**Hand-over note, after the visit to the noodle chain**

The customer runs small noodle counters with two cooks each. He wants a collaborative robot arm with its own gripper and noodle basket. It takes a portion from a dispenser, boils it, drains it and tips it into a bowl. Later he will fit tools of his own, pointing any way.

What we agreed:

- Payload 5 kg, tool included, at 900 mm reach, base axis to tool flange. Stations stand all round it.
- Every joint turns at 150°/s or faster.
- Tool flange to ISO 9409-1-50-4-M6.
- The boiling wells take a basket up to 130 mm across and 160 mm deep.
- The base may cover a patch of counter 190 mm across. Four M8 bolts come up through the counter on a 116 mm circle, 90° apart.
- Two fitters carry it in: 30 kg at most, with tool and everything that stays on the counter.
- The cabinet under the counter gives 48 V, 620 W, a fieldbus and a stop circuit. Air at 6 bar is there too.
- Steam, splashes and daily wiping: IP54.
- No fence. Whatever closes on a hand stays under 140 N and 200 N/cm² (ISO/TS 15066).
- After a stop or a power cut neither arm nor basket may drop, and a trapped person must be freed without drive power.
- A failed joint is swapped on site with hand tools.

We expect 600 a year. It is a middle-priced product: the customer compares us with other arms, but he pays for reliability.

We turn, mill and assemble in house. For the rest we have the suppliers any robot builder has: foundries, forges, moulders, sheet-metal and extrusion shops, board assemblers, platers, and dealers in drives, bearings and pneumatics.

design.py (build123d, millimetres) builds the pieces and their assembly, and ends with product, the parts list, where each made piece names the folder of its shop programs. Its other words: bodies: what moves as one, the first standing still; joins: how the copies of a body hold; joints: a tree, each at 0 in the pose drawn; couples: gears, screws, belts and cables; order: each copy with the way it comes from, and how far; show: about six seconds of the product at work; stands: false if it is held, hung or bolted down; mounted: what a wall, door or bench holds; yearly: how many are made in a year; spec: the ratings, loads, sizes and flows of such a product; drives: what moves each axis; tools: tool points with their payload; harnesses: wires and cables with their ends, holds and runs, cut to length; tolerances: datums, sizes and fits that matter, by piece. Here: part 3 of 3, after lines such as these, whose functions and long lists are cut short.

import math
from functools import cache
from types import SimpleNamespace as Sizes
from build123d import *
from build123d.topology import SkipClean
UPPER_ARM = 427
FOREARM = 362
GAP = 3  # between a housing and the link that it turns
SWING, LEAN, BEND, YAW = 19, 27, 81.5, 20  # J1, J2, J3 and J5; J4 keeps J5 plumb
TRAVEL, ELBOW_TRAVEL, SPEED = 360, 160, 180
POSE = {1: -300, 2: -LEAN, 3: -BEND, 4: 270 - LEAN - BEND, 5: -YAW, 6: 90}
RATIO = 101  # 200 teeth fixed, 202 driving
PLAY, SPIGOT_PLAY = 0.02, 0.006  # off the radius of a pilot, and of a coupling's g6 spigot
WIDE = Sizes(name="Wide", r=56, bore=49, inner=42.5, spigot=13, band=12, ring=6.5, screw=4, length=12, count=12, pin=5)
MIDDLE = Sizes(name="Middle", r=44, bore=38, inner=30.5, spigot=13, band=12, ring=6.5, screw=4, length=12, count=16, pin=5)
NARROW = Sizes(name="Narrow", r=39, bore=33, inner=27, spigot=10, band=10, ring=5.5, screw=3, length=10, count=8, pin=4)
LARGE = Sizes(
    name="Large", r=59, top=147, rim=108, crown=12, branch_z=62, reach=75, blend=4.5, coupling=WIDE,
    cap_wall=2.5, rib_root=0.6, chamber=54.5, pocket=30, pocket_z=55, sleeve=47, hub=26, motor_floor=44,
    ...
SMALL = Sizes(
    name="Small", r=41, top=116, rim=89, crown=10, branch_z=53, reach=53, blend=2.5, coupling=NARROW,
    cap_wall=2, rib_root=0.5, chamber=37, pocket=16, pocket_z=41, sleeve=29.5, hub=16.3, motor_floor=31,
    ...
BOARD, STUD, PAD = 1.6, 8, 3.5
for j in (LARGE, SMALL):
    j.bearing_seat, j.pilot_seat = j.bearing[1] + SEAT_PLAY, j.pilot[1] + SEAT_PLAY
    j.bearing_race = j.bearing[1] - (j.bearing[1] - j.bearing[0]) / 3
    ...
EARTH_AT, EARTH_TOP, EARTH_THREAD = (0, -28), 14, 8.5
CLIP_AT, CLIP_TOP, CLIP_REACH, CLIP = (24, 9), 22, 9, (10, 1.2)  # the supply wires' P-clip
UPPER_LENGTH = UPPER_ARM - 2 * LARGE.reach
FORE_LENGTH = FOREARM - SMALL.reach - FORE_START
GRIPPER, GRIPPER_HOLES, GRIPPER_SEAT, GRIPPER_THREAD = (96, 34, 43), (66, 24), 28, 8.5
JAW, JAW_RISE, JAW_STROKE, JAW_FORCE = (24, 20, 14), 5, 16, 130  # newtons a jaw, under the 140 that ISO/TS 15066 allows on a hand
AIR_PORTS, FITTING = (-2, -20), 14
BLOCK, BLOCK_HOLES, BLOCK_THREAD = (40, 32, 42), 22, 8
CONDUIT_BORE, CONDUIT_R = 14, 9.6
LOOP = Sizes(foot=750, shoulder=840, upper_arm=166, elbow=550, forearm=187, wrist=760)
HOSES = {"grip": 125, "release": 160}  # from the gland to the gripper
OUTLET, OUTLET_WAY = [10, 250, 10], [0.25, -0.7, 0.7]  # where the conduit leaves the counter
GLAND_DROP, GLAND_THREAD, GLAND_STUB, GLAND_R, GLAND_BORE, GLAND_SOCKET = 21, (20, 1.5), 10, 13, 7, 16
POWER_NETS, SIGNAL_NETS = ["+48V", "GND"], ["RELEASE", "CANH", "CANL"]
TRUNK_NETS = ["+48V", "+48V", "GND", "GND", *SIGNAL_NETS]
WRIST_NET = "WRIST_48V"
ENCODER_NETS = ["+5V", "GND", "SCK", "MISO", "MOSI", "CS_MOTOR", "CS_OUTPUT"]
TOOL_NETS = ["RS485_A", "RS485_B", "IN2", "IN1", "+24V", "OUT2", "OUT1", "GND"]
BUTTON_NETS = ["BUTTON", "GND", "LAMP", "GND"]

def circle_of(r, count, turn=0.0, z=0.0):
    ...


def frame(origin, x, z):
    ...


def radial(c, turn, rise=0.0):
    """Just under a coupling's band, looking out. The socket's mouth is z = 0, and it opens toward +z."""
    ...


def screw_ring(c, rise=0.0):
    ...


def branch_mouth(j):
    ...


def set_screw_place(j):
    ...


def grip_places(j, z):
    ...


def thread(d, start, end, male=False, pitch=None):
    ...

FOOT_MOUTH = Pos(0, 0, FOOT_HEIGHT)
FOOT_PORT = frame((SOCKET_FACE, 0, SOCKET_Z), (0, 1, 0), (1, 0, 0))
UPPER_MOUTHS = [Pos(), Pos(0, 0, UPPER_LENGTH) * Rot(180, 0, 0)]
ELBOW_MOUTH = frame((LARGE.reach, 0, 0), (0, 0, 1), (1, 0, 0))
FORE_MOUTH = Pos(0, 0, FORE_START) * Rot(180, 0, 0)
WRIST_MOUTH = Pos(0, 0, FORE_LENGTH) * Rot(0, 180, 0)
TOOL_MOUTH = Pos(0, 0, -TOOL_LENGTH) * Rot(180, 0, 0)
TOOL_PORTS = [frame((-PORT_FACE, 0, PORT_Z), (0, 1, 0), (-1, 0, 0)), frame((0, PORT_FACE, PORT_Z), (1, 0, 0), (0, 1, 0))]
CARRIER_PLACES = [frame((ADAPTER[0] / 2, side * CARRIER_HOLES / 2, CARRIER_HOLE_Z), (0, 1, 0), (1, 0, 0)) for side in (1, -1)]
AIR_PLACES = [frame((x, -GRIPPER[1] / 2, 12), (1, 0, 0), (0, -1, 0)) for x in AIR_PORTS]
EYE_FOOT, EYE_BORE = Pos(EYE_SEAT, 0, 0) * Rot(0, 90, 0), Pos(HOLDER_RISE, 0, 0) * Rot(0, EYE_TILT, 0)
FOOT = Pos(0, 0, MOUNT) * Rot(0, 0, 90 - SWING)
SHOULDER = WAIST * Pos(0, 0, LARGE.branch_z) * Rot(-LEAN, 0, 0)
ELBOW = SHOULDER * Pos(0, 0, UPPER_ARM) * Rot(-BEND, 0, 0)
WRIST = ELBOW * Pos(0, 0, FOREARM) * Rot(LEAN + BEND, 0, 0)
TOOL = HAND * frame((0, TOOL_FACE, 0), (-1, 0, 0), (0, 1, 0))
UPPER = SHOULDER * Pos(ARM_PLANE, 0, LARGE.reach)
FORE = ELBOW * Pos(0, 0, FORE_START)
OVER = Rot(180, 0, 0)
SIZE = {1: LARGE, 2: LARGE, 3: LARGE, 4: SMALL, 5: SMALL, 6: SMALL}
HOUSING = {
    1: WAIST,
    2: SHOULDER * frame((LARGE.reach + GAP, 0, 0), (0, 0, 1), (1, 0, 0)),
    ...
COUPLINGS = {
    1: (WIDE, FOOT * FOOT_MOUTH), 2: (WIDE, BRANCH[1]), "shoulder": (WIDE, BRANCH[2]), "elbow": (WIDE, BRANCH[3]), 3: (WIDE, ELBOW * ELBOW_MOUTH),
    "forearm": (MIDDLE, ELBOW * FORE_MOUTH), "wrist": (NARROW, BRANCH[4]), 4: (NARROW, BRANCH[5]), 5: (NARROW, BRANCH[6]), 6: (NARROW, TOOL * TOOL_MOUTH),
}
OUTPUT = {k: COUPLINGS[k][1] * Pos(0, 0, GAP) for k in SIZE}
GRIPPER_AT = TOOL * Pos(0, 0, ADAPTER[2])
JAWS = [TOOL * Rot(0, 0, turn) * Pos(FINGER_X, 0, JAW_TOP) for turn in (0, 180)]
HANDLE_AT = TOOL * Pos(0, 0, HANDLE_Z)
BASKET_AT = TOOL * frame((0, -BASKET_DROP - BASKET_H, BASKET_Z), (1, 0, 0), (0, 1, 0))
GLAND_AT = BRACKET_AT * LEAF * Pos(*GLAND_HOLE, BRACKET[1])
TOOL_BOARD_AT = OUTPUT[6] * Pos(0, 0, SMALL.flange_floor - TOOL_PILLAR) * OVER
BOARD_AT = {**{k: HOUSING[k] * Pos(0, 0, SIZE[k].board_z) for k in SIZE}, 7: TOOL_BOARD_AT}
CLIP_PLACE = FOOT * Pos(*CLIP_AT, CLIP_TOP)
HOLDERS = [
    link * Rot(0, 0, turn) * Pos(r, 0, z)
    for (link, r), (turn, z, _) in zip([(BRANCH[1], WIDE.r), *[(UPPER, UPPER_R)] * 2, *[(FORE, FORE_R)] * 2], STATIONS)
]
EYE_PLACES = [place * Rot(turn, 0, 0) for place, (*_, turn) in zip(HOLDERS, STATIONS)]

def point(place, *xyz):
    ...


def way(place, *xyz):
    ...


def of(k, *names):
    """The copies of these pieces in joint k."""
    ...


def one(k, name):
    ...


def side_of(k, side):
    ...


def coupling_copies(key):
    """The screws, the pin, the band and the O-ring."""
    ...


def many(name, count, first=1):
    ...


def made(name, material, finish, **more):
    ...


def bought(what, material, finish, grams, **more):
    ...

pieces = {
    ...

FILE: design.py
    "Gland nut": bought("gland lock nut M20 x 1.5", "PA6", "grey plastic", 2, threads=[thread(GLAND_THREAD[0], (0, 0, 0), (0, 0, 5), False, GLAND_THREAD[1])]),
    "Yellow holder": {"folder": "holder", "material": "silicone", "finish": "#d6f03c rubber"},
    "White holder": {"folder": "holder", "material": "silicone", "finish": "#eef2e4 rubber"},
    **made("Forearm holder", "silicone", "#d6f03c rubber"),
    "Yellow eye": {"folder": "eye", "material": "silicone", "finish": "#d6f03c rubber"},
    "White eye": {"folder": "eye", "material": "silicone", "finish": "#eef2e4 rubber"},
    **made("Shoulder holder", "silicone", "#eef2e4 rubber"),
    "Shoulder tie": bought("cable tie 7.6 x 450", "PA6", "#f2f2f0 plastic", 4, flexible=True),
    "Upper arm tie": bought("cable tie 7.6 x 370", "PA6", "#f2f2f0 plastic", 3, flexible=True),
    "Forearm tie": bought("cable tie 7.6 x 300", "PA6", "#f2f2f0 plastic", 3, flexible=True),
}

HOLDER_COPIES = ["Shoulder holder-1", "Yellow holder-1", "White holder-1", *many("Forearm holder", 2)]
EYE_COPIES = ["White eye-1", "Yellow eye-1", "White eye-2", *many("Yellow eye", 2, 2)]
TIED_TO = {"Shoulder tie-1": "Wide band-2", "Upper arm tie-1": "Upper arm-1", "Upper arm tie-2": "Upper arm-1", "Forearm tie-1": "Forearm-1", "Forearm tie-2": "Forearm-1"}
CENTRE_GRIP = dict(enumerate([*many("Trunk grip", 2), "Elbow grip-1", *many("Wrist grip", 4)], 1))
SOCKETS = dict(zip(COUPLINGS, ["Foot-1", *many("Large housing", 3), "Elbow-1", "Forearm-1", *many("Small housing", 3), "Tool flange-1"]))
LINKS = ["base", "shoulder", "upper arm", "forearm", "wrist 1", "wrist 2", "tool"]
bodies = {
    "base": ["Mounting plate-1", *many("Foot pin", 2), "Foot-1", *many("Foot screw", 4), "Supply socket-1", "Earth screw-1", "Cable clip-1", "Clip screw-1", *side_of(1, "output"), *coupling_copies(1)],
    "shoulder": [*side_of(1, "housing"), *side_of(2, "output"), *coupling_copies(2), "Shoulder holder-1", EYE_COPIES[0], "Shoulder tie-1"],
    "upper arm": [
        "Upper arm-1", *side_of(2, "housing"), *side_of(3, "housing"), *coupling_copies("shoulder"), *coupling_copies("elbow"),
        "Yellow holder-1", "White holder-1", *EYE_COPIES[1:3], *many("Upper arm tie", 2),
    ],
    "forearm": [
        "Elbow-1", "Forearm-1", *side_of(3, "output"), *side_of(4, "housing"), *coupling_copies(3), *coupling_copies("forearm"), *coupling_copies("wrist"),
        *many("Forearm holder", 2), *EYE_COPIES[3:], *many("Forearm tie", 2),
    ],
    "wrist 1": [*side_of(5, "housing"), *side_of(4, "output"), *coupling_copies(4)],
    "wrist 2": [*side_of(6, "housing"), *side_of(5, "output"), *coupling_copies(5)],
    "tool": [
        "Tool flange-1", *side_of(6, "output"), *coupling_copies(6), "Tool board-1", CENTRE_GRIP[7], *many("Tool pillar", 3), *many("Tool board screw", 3), "Tool socket-1", "Guide button-1",
        "Tool pin-1", "Gripper adapter-1", *many("Adapter screw", 4), "Gripper body-1", *many("Gripper screw", 4), *many("Air fitting", 2),
        "Bracket block-1", *many("Bracket block screw", 2), "Conduit bracket-1", *many("Bracket screw", 2), "Conduit gland-1", "Gland nut-1",
    ],
    "basket": ["Basket-1", "Basket handle-1", "Grip block-1", *many("Block screw", 2)],
    "left jaw": ["Gripper jaw-1", "Finger-1", *many("Jaw dowel", 2), *many("Finger screw", 2)],
    "right jaw": ["Gripper jaw-2", "Finger-2", *many("Jaw dowel", 2, 3), *many("Finger screw", 2, 3)],
    **{f"rotor {k}": side_of(k, "rotor") for k in SIZE},
}

# With 5 kg at full level reach J2 carries 131 N m and J4 12.8: over the gears' rating at 2,000 rpm, under their limits
# for mean torque (140 and 14) and under what the motors give without end through a gear of 70 % (141 and 21).
# The brakes hold twice that load; stronger ones would take the large gear past its 369 N m in an emergency stop
joints, couples, drives, joins = [], [], [], []

for k, j in SIZE.items():
    axis = {"type": "hinge", "at": point(HOUSING[k], 0, 0, sum(j.race_z) / 2), "axis": way(HOUSING[k], 0, 0, 1)}
    travel, housing_turns = ELBOW_TRAVEL if k == 3 else TRAVEL, k <= 2
    joints += [
        {"name": f"J{k}", "on": LINKS[k - 1], "moves": LINKS[k], "range": [-travel - POSE[k], travel - POSE[k]], **axis},
        {"name": f"motor {k}", "on": LINKS[k if housing_turns else k - 1], "moves": f"rotor {k}", **axis},
    ]
    couples.append({"follows": f"motor {k}", "drive": f"J{k}", "ratio": -RATIO if housing_turns else RATIO, "between": of(k, "wave generator", "circular spline"), "unit": True})
    drives.append({"joint": f"J{k}", "by": of(k, "stator", "rotor"), "rated": j.rated, "peak": j.peak, "speed": SPEED, "brake": True})
    joins += [[one(k, a), one(k, b), "glue"] for a, b in (
        ("stator", "housing"), ("rotor", "motor shaft"), ("gap ring", "output flange"),
        ("gasket", "housing"), ("gap pad", "bridge"),  # self-adhesive
    )]
    joins += [[ring, one(k, "motor shaft"), "press"] for ring in of(k, "bearing inner ring", "pilot inner ring", "wave generator", "motor encoder ring")]
    joins += [[*of(k, *pair), "press"] for pair in (("shaft seal", "housing"), ("cable tube", "output flange"), ("tube outer ring", "bridge"))]
for n, name in enumerate(("left jaw", "right jaw")):  # one piston moves both jaws together, and the block stops them 1 short of shut
    joints.append({"name": name, "type": "slide", "on": "tool", "moves": name, "at": point(JAWS[n]), "axis": way(JAWS[n], 1, 0, 0), "range": [0, JAW_STROKE]})
    drives.append({"joint": name, "by": ["Gripper body-1", f"Gripper jaw-{n + 1}"], "rated": JAW_FORCE, "peak": JAW_FORCE, "speed": 100})
joints.append({  # the basket has no guide: the fingers clamp its block, and it is free once they open
    "name": "basket", "type": "slide", "on": "tool", "moves": "basket", "at": point(HANDLE_AT), "axis": way(TOOL, 0, 0, 1), "range": [0, BLOCK[2] + 5],
    "comes_out": True, "after": {"left jaw": JAW_STROKE, "right jaw": JAW_STROKE},
})
joins += [
    ["Tool pin-1", "Tool flange-1", "press"],
    *[[pin, "Mounting plate-1", "press"] for pin in many("Foot pin", 2)],
    *[[coupling_copies(key)[-3], socket, "press"] for key, socket in SOCKETS.items()],
    ["Basket handle-1", "Basket-1", "weld"],  # TIG, sealed all round the lap
    *[[*pair, "glue"] for pair in zip(EYE_COPIES, HOLDER_COPIES)],  # silicone adhesive
    *[[tie, held, "tie"] for (tie, link), copy in zip(TIED_TO.items(), HOLDER_COPIES) for held in (link, copy)],
]


# ---------------------------------------------------------------- order of assembly
def put(copies, place, side=1, travel=60):
    return {"put": [copies] if isinstance(copies, str) else copies, "from": way(place, 0, 0, side), "travel": travel}


def seal_step(key):
    return put(coupling_copies(key)[-1], COUPLINGS[key][1], -1, 20)


def pin_step(key):
    c, mouth = COUPLINGS[key]
    return put(coupling_copies(key)[-3], mouth * radial(c, 0), 1, 20)


def opened(*copies):
    return {"put": list(copies), "in_place": "opened"}


def module_steps(k):
    """Only stator and rotor are bonded: gear, seal, bearings and brake come out again in the reverse order. Grease keeps the O-rings in their grooves.
    The cam is pressed on against an anvil under the shaft's rear end, so no bearing takes the force, and is drawn off by its puller threads."""
    rear = lambda copies: put(copies, HOUSING[k], 1, SIZE[k].top)
    front = lambda copies: put(copies, HOUSING[k], -1, SIZE[k].top)
    bearings = [list(pair) for pair in zip(of(k, "bearing outer ring"), of(k, "bearing inner ring"))]
    return [
        {"group": f"shaft {k}", "steps": [
            {"put": of(k, "motor shaft")}, rear(of(k, "rotor")), front(bearings[0]), rear(of(k, "brake plate")), rear(bearings[1]), rear(of(k, "bearing snap ring")),
        ]},
        {"group": f"output {k}", "steps": [{"put": of(k, "output flange")}, rear(of(k, "cable tube")), rear(of(k, "spline O-ring")), front(of(k, "gap ring")), seal_step(k)]},
        {"group": f"bridge {k}", "steps": [
            {"put": of(k, "bridge")}, front(of(k, "tube outer ring", "tube inner ring")), front(of(k, "encoder board")), front(of(k, "reader screw")),
        ]},
        {"group": f"joint {k}", "steps": [
            {"put": of(k, "housing")}, *[pin_step(key) for key, socket in SOCKETS.items() if socket == one(k, "housing")],
            rear(of(k, "stator")), rear(of(k, "wave washer")), rear(f"@shaft {k}"), rear(of(k, "plate screw")),
            rear(of(k, "brake", "brake disc")), rear(of(k, "brake screw")), rear(of(k, "motor encoder ring")), front(of(k, "shaft seal")), front(of(k, "bulkhead O-ring")),
            front(of(k, "flexspline", "roller outer ring", "roller inner ring", "circular spline", "wave generator")), front(of(k, "gear screw")), front(of(k, "cam snap ring")),
            front(of(k, "pilot outer ring", "pilot inner ring")), front(f"@output {k}"), front(of(k, "flange screw")),
            rear(f"@ring {k}"), rear(f"@bridge {k}"), *[rear(of(k, name)) for name in ("bridge screw", "gap pad", "drive board", "top pillar")],
        ]},
    ]


def ring_group(k):
    return {"group": f"ring {k}", "steps": [{"put": of(k, "output encoder ring")}, put(of(k, "ring screw"), OUTPUT[k] * set_screw_place(SIZE[k]), 1, 20)]}


def coupling_steps(key):
    (c, mouth), (*screws, _, cover, _) = COUPLINGS[key], coupling_copies(key)
    return [*[put(copy, mouth * place, 1, 20) for copy, place in zip(screws, screw_ring(c))], opened(cover)]  # a closed band, parked on the link beforehand and rolled into its seat


# The caps' screws go in dry, 0.5 N m onto their shoulders, as threadlocker cracks PC-ABS; all others take medium threadlocker, which has cured before the caps go on
order = [
    *[step for k in SIZE for step in (ring_group(k), *module_steps(k))],
    {"group": "upper arm", "steps": [{"put": ["Upper arm-1"]}, seal_step("shoulder"), seal_step("elbow")]},
    {"group": "elbow", "steps": [{"put": ["Elbow-1"]}, pin_step(3), seal_step("forearm")]},
    {"group": "forearm", "steps": [{"put": ["Forearm-1"]}, pin_step("forearm"), seal_step("wrist")]},
    {"group": "tool flange", "steps": [
        {"put": ["Tool flange-1"]}, pin_step(6), put("Tool pin-1", TOOL), put("Tool socket-1", TOOL * TOOL_PORTS[0]), put("Guide button-1", TOOL * TOOL_PORTS[1]),
    ]},
    {"group": "bracket", "steps": [{"put": ["Conduit bracket-1"]}, put("Conduit gland-1", GLAND_AT), put("Gland nut-1", GLAND_AT, -1, 20)]},
    {"group": "basket", "steps": [
        {"put": ["Basket-1"]}, put("Basket handle-1", BASKET_AT), put("Grip block-1", TOOL, -1), put(many("Block screw", 2), TOOL),
    ]},
    {"put": ["Mounting plate-1"]}, put(many("Foot pin", 2), FOOT), put("Foot-1", FOOT), pin_step(1), put(many("Foot screw", 4), FOOT), put("Supply socket-1", FOOT * FOOT_PORT), put("Earth screw-1", FOOT),
    put("Cable clip-1", FOOT), put("Clip screw-1", FOOT),
    put("@joint 1", HOUSING[1]), *coupling_steps(1),
    put("@joint 2", HOUSING[2]), *coupling_steps(2),
    put("@upper arm", UPPER), *coupling_steps("shoulder"),
    put("@joint 3", UPPER), *coupling_steps("elbow"),
    put("@elbow", HOUSING[3], -1), *coupling_steps(3),
    put("@forearm", FORE), *coupling_steps("forearm"),
    put("@joint 4", FORE), *coupling_steps("wrist"),
    put("@joint 5", HOUSING[4], -1), *coupling_steps(4),
    put("@joint 6", HOUSING[5], -1), *coupling_steps(5),
    put(many("Tool pillar", 3), TOOL), put("Tool board-1", TOOL), put(many("Tool board screw", 3), TOOL),
    *[put([CENTRE_GRIP[k], one(k, "edge grip")], HOUSING[k]) for k in SIZE], put(CENTRE_GRIP[7], TOOL),
    put("@tool flange", TOOL), *coupling_steps(6),
    *[put(of(k, name), HOUSING[k]) for k in SIZE for name in ("gasket", "cap", "cap screw")],
    put("Gripper adapter-1", TOOL), put(many("Adapter screw", 4), TOOL),
    put("Bracket block-1", TOOL * CARRIER_PLACES[0]), put(many("Bracket block screw", 2), TOOL * CARRIER_PLACES[0]),
    put("@bracket", TOOL), put(many("Bracket screw", 2), TOOL),
    put(["Gripper body-1", *many("Gripper jaw", 2)], TOOL), put(many("Gripper screw", 4), TOOL), put(many("Air fitting", 2), GRIPPER_AT * AIR_PLACES[0]),
    put(many("Jaw dowel", 4), TOOL), put(many("Finger", 2), TOOL), put(many("Finger screw", 4), TOOL),
    *[put(holder, place * Rot(0, 90, 0), 1, 20) for holder, place in zip(HOLDER_COPIES, HOLDERS)],
    {"put": list(TIED_TO), "in_place": "tied"},
    *[put(copy, place * EYE_FOOT, 1, 20) for copy, place in zip(EYE_COPIES, HOLDERS)],
    put("@basket", TOOL) | {"aside": {copy: [JAW_STROKE * v for v in way(jaw, 1, 0, 0)] for jaw, body in zip(JAWS, ("left jaw", "right jaw")) for copy in bodies[body]}},
]

# ---------------------------------------------------------------- wiring
# Rails
#   48 V, 13 A (26 A for a second): from the control cabinet, which has the 13 A breaker, two contactors and, on the arm's side of them, the braking resistor;
#     supply socket, "Bus 1" to "Bus 3" on two AWG18 a pole. The controller plans its moves within these 620 W
#   48 V, 5 A for wrist and tool, which take 3.5 A at their rated torques: through the 5 A time-lag fuse F1 and J6 of drive board 3; "Bus 4" to "Bus 7"
#   RELEASE, 48 V, 1.3 A: from the cabinet's safety relay through a 1.6 A fuse, on a wire of its own in every bus. It alone feeds the brake coils and the gate drivers
#   12 V, 10 mA for the gate drivers, made from RELEASE behind a diode; 5 V, 0.3 A for the encoders and 3.3 V, 0.1 A for the logic, made from 48 V or
#     RELEASE, whichever is higher: on each drive board
#   24 V, 0.4 A for the tool socket: made from 48 V on the tool board, through its self-resetting 0.5 A fuse F1
# Motor k: three half bridges on drive board k, J3, by "Motor k"; large 12.8 A (18.5 A peak) on two contacts a phase, small 2.7 A (4.6 A peak)
# Brake k: between RELEASE and two low-side switches in series on drive board k, J4, by "Brake k"; springs close it without current. Q7 obeys the processor,
#   and Q8 opens by itself as RELEASE falls, so the Zener clamp ends the coil's current at every stop
# Motor and output encoders k: readers on encoder board k, SPI to J5 of drive board k, by "Encoders k". Each drive stores its zero, taken from the
#   coupling's pin and notch, and the count of its turns, which the closed brake keeps true
# Tool socket and guide button: J2 and J3 of the tool board, by their own leads
# Gripper: a 5/2 valve under the counter, behind a regulator locked at 6 bar and a 3/2 valve that vents both hoses without power, by "Air". Its sensor tells "open" and "block gripped" to the tool socket, by "Jaw sensor"
# Stop button: on the cabinet. Its two-channel relay cuts RELEASE at once, which closes all six brakes whatever the processors do or the motors feed back,
#   and the 48 V 0.1 s later. The processors see RELEASE fall, and hold the arm on the gate supplies' stores while the brakes close. The relay also drops
#   the 3/2 valve, which leaves the jaws their spring's 40 N: that keeps the basket, and a hand opens it
# Moving the arm without drive power: a hold-to-run key switch on the cabinet feeds RELEASE alone from a 48 V battery, with the contactors open. One brake at a time
#   then opens, chosen at the cabinet or, without processor and bus, by the button SW1 under the joint's cap; its drive shorts the windings to slow the fall
# Cabinet and valves are not drawn
PHASE_COLOURS = {"U": "brown", "V": "black", "W": "grey"}
BUS_COLOURS = {"+48V": "red", "GND": "black", "RELEASE": "orange", "CANH": "yellow", "CANL": "green"}
COLOURS = ["white", "brown", "green", "yellow", "grey", "pink", "blue", "red"]  # DIN 47100
BUS_SIZES = {  # free length, AWG and amps of 48 V, amps of RELEASE
    1: (180, 18, 13, 1.3), 2: (208, 18, 13, 1), 3: (450, 18, 11, 0.75), 4: (550, 20, 5, 0.45), 5: (153, 20, 4.2, 0.3), 6: (153, 20, 2.2, 0.15), 7: (121, 22, 0.3, 0.01),
}


def plug(k, ref, **more):
    return {"board": one(k, "drive board"), "ref": ref, **more}


def leads(copy, place, pitch):
    return {"on": copy, "by": "lead", "at": point(place), "out": way(place, 0, 0, 1), "row": way(place, 1, 0, 0), "pitch": pitch}


def in_joint(k, *points):
    return [point(HOUSING[k], *p) for p in points]


def pin_to_pin(nets, size, amps, colours=COLOURS):
    return [[net, f"a.{n}", f"b.{n}", f"AWG{size} silicone {colour}", amps] for n, (net, colour) in enumerate(zip(nets, colours), 1)]


def harness(name, after, a, b, run, wires, **more):
    return {"name": name, "after": after, "ends": {"a": a, "b": b}, "runs": [["a", *run, "b"]], "wires": wires, **more}


def joint_harnesses(k):
    j, last = SIZE[k], one(k, "top pillar")
    edge = j.notch[0] + 3.3
    motor = HOUSING[k] * frame((3 - j.stator[1], 0, j.stack[1] + j.end_turn), (0, -1, 0), (-1, 0, 1))
    brake = HOUSING[k] * frame((0, j.brake_r, j.brake_top - 5), (1, 0, 0), (0, 1, 0))
    pins = {str(n + 1): point(motor, 2.4 * ("UVW".index(phase) - 1), -2.4 * j.phases[:n].count(phase), 0) for n, phase in enumerate(j.phases)}
    return [
        harness(f"Motor {k}", last, leads(one(k, "stator"), motor, 2) | {"pins": pins}, plug(k, "J3", fitted_in_place=True),
                [j.cut.motor, *in_joint(k, (-edge, 0, j.brake_top - 2), (-edge, 0, j.board_z + 10))], pin_to_pin(j.phases, j.lead_size, j.amps / j.phases.count("U"), map(PHASE_COLOURS.get, j.phases))),
        harness(f"Brake {k}", last, leads(one(k, "brake"), brake, 2), plug(k, "J4"),
                [j.cut.brake, *in_joint(k, (0, edge, j.reader_z), (0, edge, j.board_z + 8))], pin_to_pin(["RELEASE", "BRAKE"], 26, 0.2, ["orange", "blue"])),
        harness(f"Encoders {k}", one(k, "reader screw"), {"board": one(k, "encoder board"), "ref": "J1"}, plug(k, "J5", after=last),
                [j.cut.encoders, *in_joint(k, (0, -edge, j.board_z + 1))], pin_to_pin(ENCODER_NETS, 30, 0.1)),
    ]


def grip(copy, place):
    return {"by": copy, "at": point(place, 0, 0, BOARD / 2), "along": way(place, 0, 0, 1), "after": copy}


def bus_end(k, side):
    """The plugs with their free lengths, their grommet, and the way on out of joint k through its cable tube or its branch."""
    j, n, alike = SIZE[k], ["tube", "branch"].index(side), "both bus sockets carry the same nets on the same pins"
    plugs = [(plug(k, f"J{n + 1}", keyed=alike), j.cut.plugs[n])]
    if j is SMALL:
        plugs.append((plug(k, f"J{n + 6}", keyed=alike), j.cut.signals[n]))
    elif (k, side) == (3, "tube"):  # the wrist's bus leaves by the fused socket
        plugs = list(zip((plug(k, "J6"), plug(k, "J7")), j.cut.wrist))
    else:
        plugs[0][0]["amps"] = 8.5  # Micro-Fit contacts for AWG18
    hold = grip([CENTRE_GRIP[k], one(k, "edge grip")][n], BOARD_AT[k] * Pos(grip_places(j, 0)[n]))
    ways = [(0, 0, j.reader_z - 10), (0, 0, j.tube_z)], [(j.sleeve + 3.5, 0, j.floor + 10), (j.sleeve + 7, 0, j.branch_z + 3)]
    return plugs, hold, in_joint(k, *ways[n])


def bus(n, after, first, between, second):
    """A finished harness of loose fine-stranded wires, drawn through each joint as that is put on; its plugs pass the tubes and the boards' holes.
    It is gripped with the joint in the middle of its travel. The two CAN wires are twisted together, and drawn straight"""
    (plugs_a, hold_a, way_a), (plugs_b, hold_b, way_b), (length, size, amps, release) = first, second, BUS_SIZES[n]
    housings, share = ([TRUNK_NETS], amps / 2) if len(plugs_a) == 1 else ([POWER_NETS, SIGNAL_NETS], amps)
    main = ["grip a", length, *way_a, *between, *way_b[::-1], "grip b"]
    ends, runs, wires = {}, [{"via": main, "cover": "ties"} if n == 3 else main], []  # the third crosses no axis
    for side, plugs in (("a", plugs_a), ("b", plugs_b)):
        for m, (end, tail) in enumerate(plugs):
            ends[f"{side}{m}"] = end
            runs.append([f"{side}{m}", tail, f"grip {side}"])
    for m, nets in enumerate(housings):
        for pin, net in enumerate(nets, 1):
            gauge, load = (size, share) if net in POWER_NETS else (26, release if net == "RELEASE" else 0.05)
            name = f"{WRIST_NET}>{net}" if (n, net) == (4, "+48V") else net
            wires.append([name, f"a{m}.{pin}", f"b{m}.{pin}", f"AWG{gauge} PTFE flex {BUS_COLOURS[net]}", load])
    return {"name": f"Bus {n}", "after": after, "ends": ends, "holds": {"grip a": hold_a, "grip b": hold_b}, "runs": runs, "wires": wires}


SOCKET_BACK = FOOT * FOOT_PORT * Pos(0, 0, -11) * OVER
SOCKET_LEADS = leads("Supply socket-1", SOCKET_BACK, 2.5) | {"pins": {str(n + 1): point(SOCKET_BACK, *p) for n, p in enumerate(circle_of(3, len(TRUNK_NETS)))}}
FOOT_END = [(SOCKET_LEADS, 22)], {"by": "Cable clip-1", "at": point(CLIP_PLACE, 0, -CLIP_REACH, LARGE.bundle / 2 + CLIP[1]), "along": way(FOOT, 1, 0, 0)}, []
TOOL_END = [({"board": "Tool board-1", "ref": "J1"}, 33), ({"board": "Tool board-1", "ref": "J4"}, 24)], grip(CENTRE_GRIP[7], TOOL_BOARD_AT), []
SENSOR_AT = GRIPPER_AT * frame((-GRIPPER[0] / 2, 0, 12), (0, 1, 0), (-1, 0, 0))
EYES = {f"eye {n}": {"by": copy, "at": point(place * EYE_BORE), "along": way(place * EYE_BORE, 0, 0, 1)} for n, (copy, place) in enumerate(zip(EYE_COPIES, EYE_PLACES))}
LED = Sizes(  # where the fitter leads each loop
    foot=[[55, 170, 58], [92, 74, 70], [84, -14, 80], [54, -62, 72], [0, -82, 58], [-62, -58, 46], [-80, 10, 48]],
    shoulder=[[-130, 125, 220], [-175, 220, 270], [-190, 330, 240], [-145, 360, 140], [-95, 270, 90], [-85, 165, 135]],
    elbow=[[-250, 155, 385], [-280, 220, 435], [-270, 235, 520], [-250, 160, 570], [-265, 70, 555]],
    wrist=[[-585, 60, 463], [-705, 110, 453], [-815, 150, 398], [-870, 165, 298], [-825, 145, 203], [-735, 120, 193]],
)
harnesses = [
    *[each for k in SIZE for each in joint_harnesses(k)],
    harness("Earth", "Earth screw-1", leads("Supply socket-1", SOCKET_BACK * Pos(-6, 0, 0), 2),
            {"on": "Earth screw-1", "by": "ring M4", "at": point(FOOT, *EARTH_AT, EARTH_TOP), "out": way(FOOT, 1, 0, 0), "row": [0, 0, 1]}, [48], pin_to_pin(["PE"], 16, 0, ["green-yellow"])),
    bus(1, "@joint 1", FOOT_END, [], bus_end(1, "tube")),
    bus(2, "@joint 2", bus_end(1, "branch"), [], bus_end(2, "tube")),
    bus(3, "@joint 3", bus_end(2, "branch"), [point(UPPER, 0, 0, z) for z in (0, UPPER_LENGTH)], bus_end(3, "branch")),
    bus(4, "@joint 4", bus_end(3, "tube"), [point(ELBOW, 18, 0, 18), point(FORE), point(FORE, 0, 0, FORE_LENGTH)], bus_end(4, "branch")),
    bus(5, "@joint 5", bus_end(4, "tube"), [], bus_end(5, "branch")),
    bus(6, "@joint 6", bus_end(5, "tube"), [], bus_end(6, "branch")),
    bus(7, "Tool board screw-1", bus_end(6, "tube"), [], TOOL_END),
    harness("Tool socket", CENTRE_GRIP[7], leads("Tool socket-1", TOOL * TOOL_PORTS[0] * Pos(0, 0, -9) * OVER, 1), {"board": "Tool board-1", "ref": "J2", "fitted_in_place": True},
            [62], pin_to_pin(TOOL_NETS, 30, 0.4)),
    harness("Guide button", CENTRE_GRIP[7], leads("Guide button-1", TOOL * TOOL_PORTS[1] * Pos(0, 0, -10) * OVER, 1.5), {"board": "Tool board-1", "ref": "J3"},
            [60], pin_to_pin(BUTTON_NETS, 30, 0.02)),
    {
        "name": "Jaw sensor", "after": "Gripper screw-1",
        "ends": {
            "sensor": leads("Gripper body-1", SENSOR_AT, 1),
            "socket": {"on": "Tool socket-1", "by": "M8 8", "at": point(TOOL * TOOL_PORTS[0], 0, 0, 9), "out": way(TOOL, -1, 0, 0), "row": way(TOOL, 0, 1, 0), "exit": way(TOOL, 0, 0, 1)},
        },
        "runs": [["sensor", 55, "socket"]],
        "cables": [{"kind": "4x0.14 sensor cable", "d": 3, "from": "sensor", "to": "socket", "cores": [
            [net, str(n), str(TOOL_NETS.index(net) + 1), colour, 0.02] for n, (net, colour) in enumerate((("+24V", "brown"), ("IN2", "white"), ("GND", "blue"), ("IN1", "black")), 1)
        ]}],
    },
    {  # Held on both sides of J1, J2, J3 and the wrist, so that each loop winds round its own joint
        "name": "Air", "after": EYE_COPIES[-1],
        "ends": {
            "valve": {"by": "open", "at": OUTLET, "out": OUTLET_WAY},
            **{name: {"on": f"Air fitting-{n}", "by": "fitting", "at": point(GRIPPER_AT * place, 0, 0, FITTING), "out": way(GRIPPER_AT * place, 0, 0, 1)} for n, (name, place) in enumerate(zip(("grip", "release"), AIR_PLACES), 1)},
        },
        "holds": {**EYES, "gland": {"by": "Conduit gland-1", "at": point(GLAND_AT, 0, 0, GLAND_SOCKET / 2), "along": way(GLAND_AT, 0, 0, 1)}},
        "runs": [
            {"cover": f"conduit {CONDUIT_BORE}", "via": [
                "valve", LOOP.foot, *LED.foot, "eye 0", LOOP.shoulder, *LED.shoulder, "eye 1", LOOP.upper_arm,
                "eye 2", LOOP.elbow, *LED.elbow, "eye 3", LOOP.forearm, "eye 4", LOOP.wrist, *LED.wrist, "gland",
            ]},
            *[["gland", length, point(GLAND_AT), point(GLAND_AT, -3, 0, -2 * GLAND_STUB), point(TOOL, 0, -55, -10), name] for name, length in HOSES.items()],
        ],
        "cables": [{"kind": "white PU hose", "d": 4, "from": "valve", "to": name} for name in ("grip", "release")],
    },
]

# ---------------------------------------------------------------- at work


def station(swing=0, out=0, up=0, yaw=0, tip=0, seconds=0.8):
    drawn = WRIST.position - SHOULDER.position
    reach, height = math.hypot(drawn.X, drawn.Y) + out, drawn.Z + up
    bend = math.acos((reach**2 + height**2 - UPPER_ARM**2 - FOREARM**2) / (2 * UPPER_ARM * FOREARM))
    lean = math.atan2(reach, height) - math.atan2(FOREARM * math.sin(bend), UPPER_ARM + FOREARM * math.cos(bend))
    j2, j3 = round(LEAN - math.degrees(lean), 1), round(BEND - math.degrees(bend), 1)
    angles = dict(zip(SIZE, (swing, j2, j3, round(j2 + j3, 1), yaw, tip)))
    return {"move": {f"J{k}": angle for k, angle in angles.items()}, "seconds": seconds}


def jaws(opening):
    return {"move": {"left jaw": opening, "right jaw": opening}, "seconds": 0.3}


def socket_fit(c, mouth):
    return {"at": point(mouth, -c.bore, 0, -c.spigot / 2), "size": "H7"}


def spigot_fit(c, mouth, size="h6"):
    return {"at": point(mouth, SPIGOT_PLAY - c.bore, 0, -c.spigot / 2), "size": size}


# A coupling's screws can close only a few hundredths of play
FITS = {
    "Foot": [socket_fit(WIDE, FOOT_MOUTH)],
    "Upper arm": [spigot_fit(WIDE, mouth) for mouth in UPPER_MOUTHS],
    "Elbow": [socket_fit(WIDE, ELBOW_MOUTH), spigot_fit(MIDDLE, FORE_MOUTH, "h7")],
    "Forearm": [socket_fit(MIDDLE, Rot(180, 0, 0)), spigot_fit(NARROW, WRIST_MOUTH)],
    "Tool flange": [socket_fit(NARROW, TOOL_MOUTH)],
    **{f"{j.name} housing": [socket_fit(j.coupling, branch_mouth(j))] for j in (LARGE, SMALL)},
    **{f"{j.name} output flange": [spigot_fit(j.coupling, Pos(0, 0, -GAP))] for j in (LARGE, SMALL)},
}

product = {
    "name": "Noodle cooking robot arm",
    "yearly": 600,
    "pieces": pieces,
    "bodies": bodies,
    "joins": joins,
    "tolerances": {piece: {"features": fits} for piece, fits in FITS.items()},
    "joints": joints,
    "couples": couples,
    "drives": drives,
    "tools": [{"on": "Tool flange-1", "at": point(TOOL), "payload_kg": 5}],
    "order": order,
    "harnesses": harnesses,
    "show": [
        station(0, -120, 170), station(70, 110, 130, 30, seconds=1.1),  # lift the portion and swing to the boiler
        station(70, 110, -47, 30), jaws(JAW_STROKE), jaws(0),
        station(70, 90, 150, 30, seconds=1.2), *[station(70, 90, up, 30, seconds=0.3) for up in (100, 150, 100, 150)],  # lift and drain
        station(-15, -70, 60, -15, seconds=1.1), station(-15, -70, 0, -15, -150, seconds=1.4), station(-15, -70, 60, -15, seconds=1.4),  # tip it into a bowl
        station(),
    ],
    "stands": False,
    "mounted": ["Mounting plate-1"],  # by four M8 bolts from the frame under the counter
    "spec": {
        "grams": 25900,  # 23 kg of arm, and an estimated 1.7 kg of tool and 1.2 kg of plate
        "volts": 48, "watts": 620, "ip": 54, "mates": [["Tool flange-1", "PCD 50"], ["Foot-1", "PCD 144"]],
        "loads": [{"on": "Basket-1", "newtons": 33, "at": point(BASKET_AT)}],  # what the tool leaves of the payload
        "flows": [{"of": "air", "bar": 6, "in": point(GRIPPER_AT * place, 0, 0, FITTING - 1), "out": point(GRIPPER_AT * place, 0, 0, -5), "bore": 2} for place in AIR_PLACES],  # from each hose's end to the gripper's port
    },
}
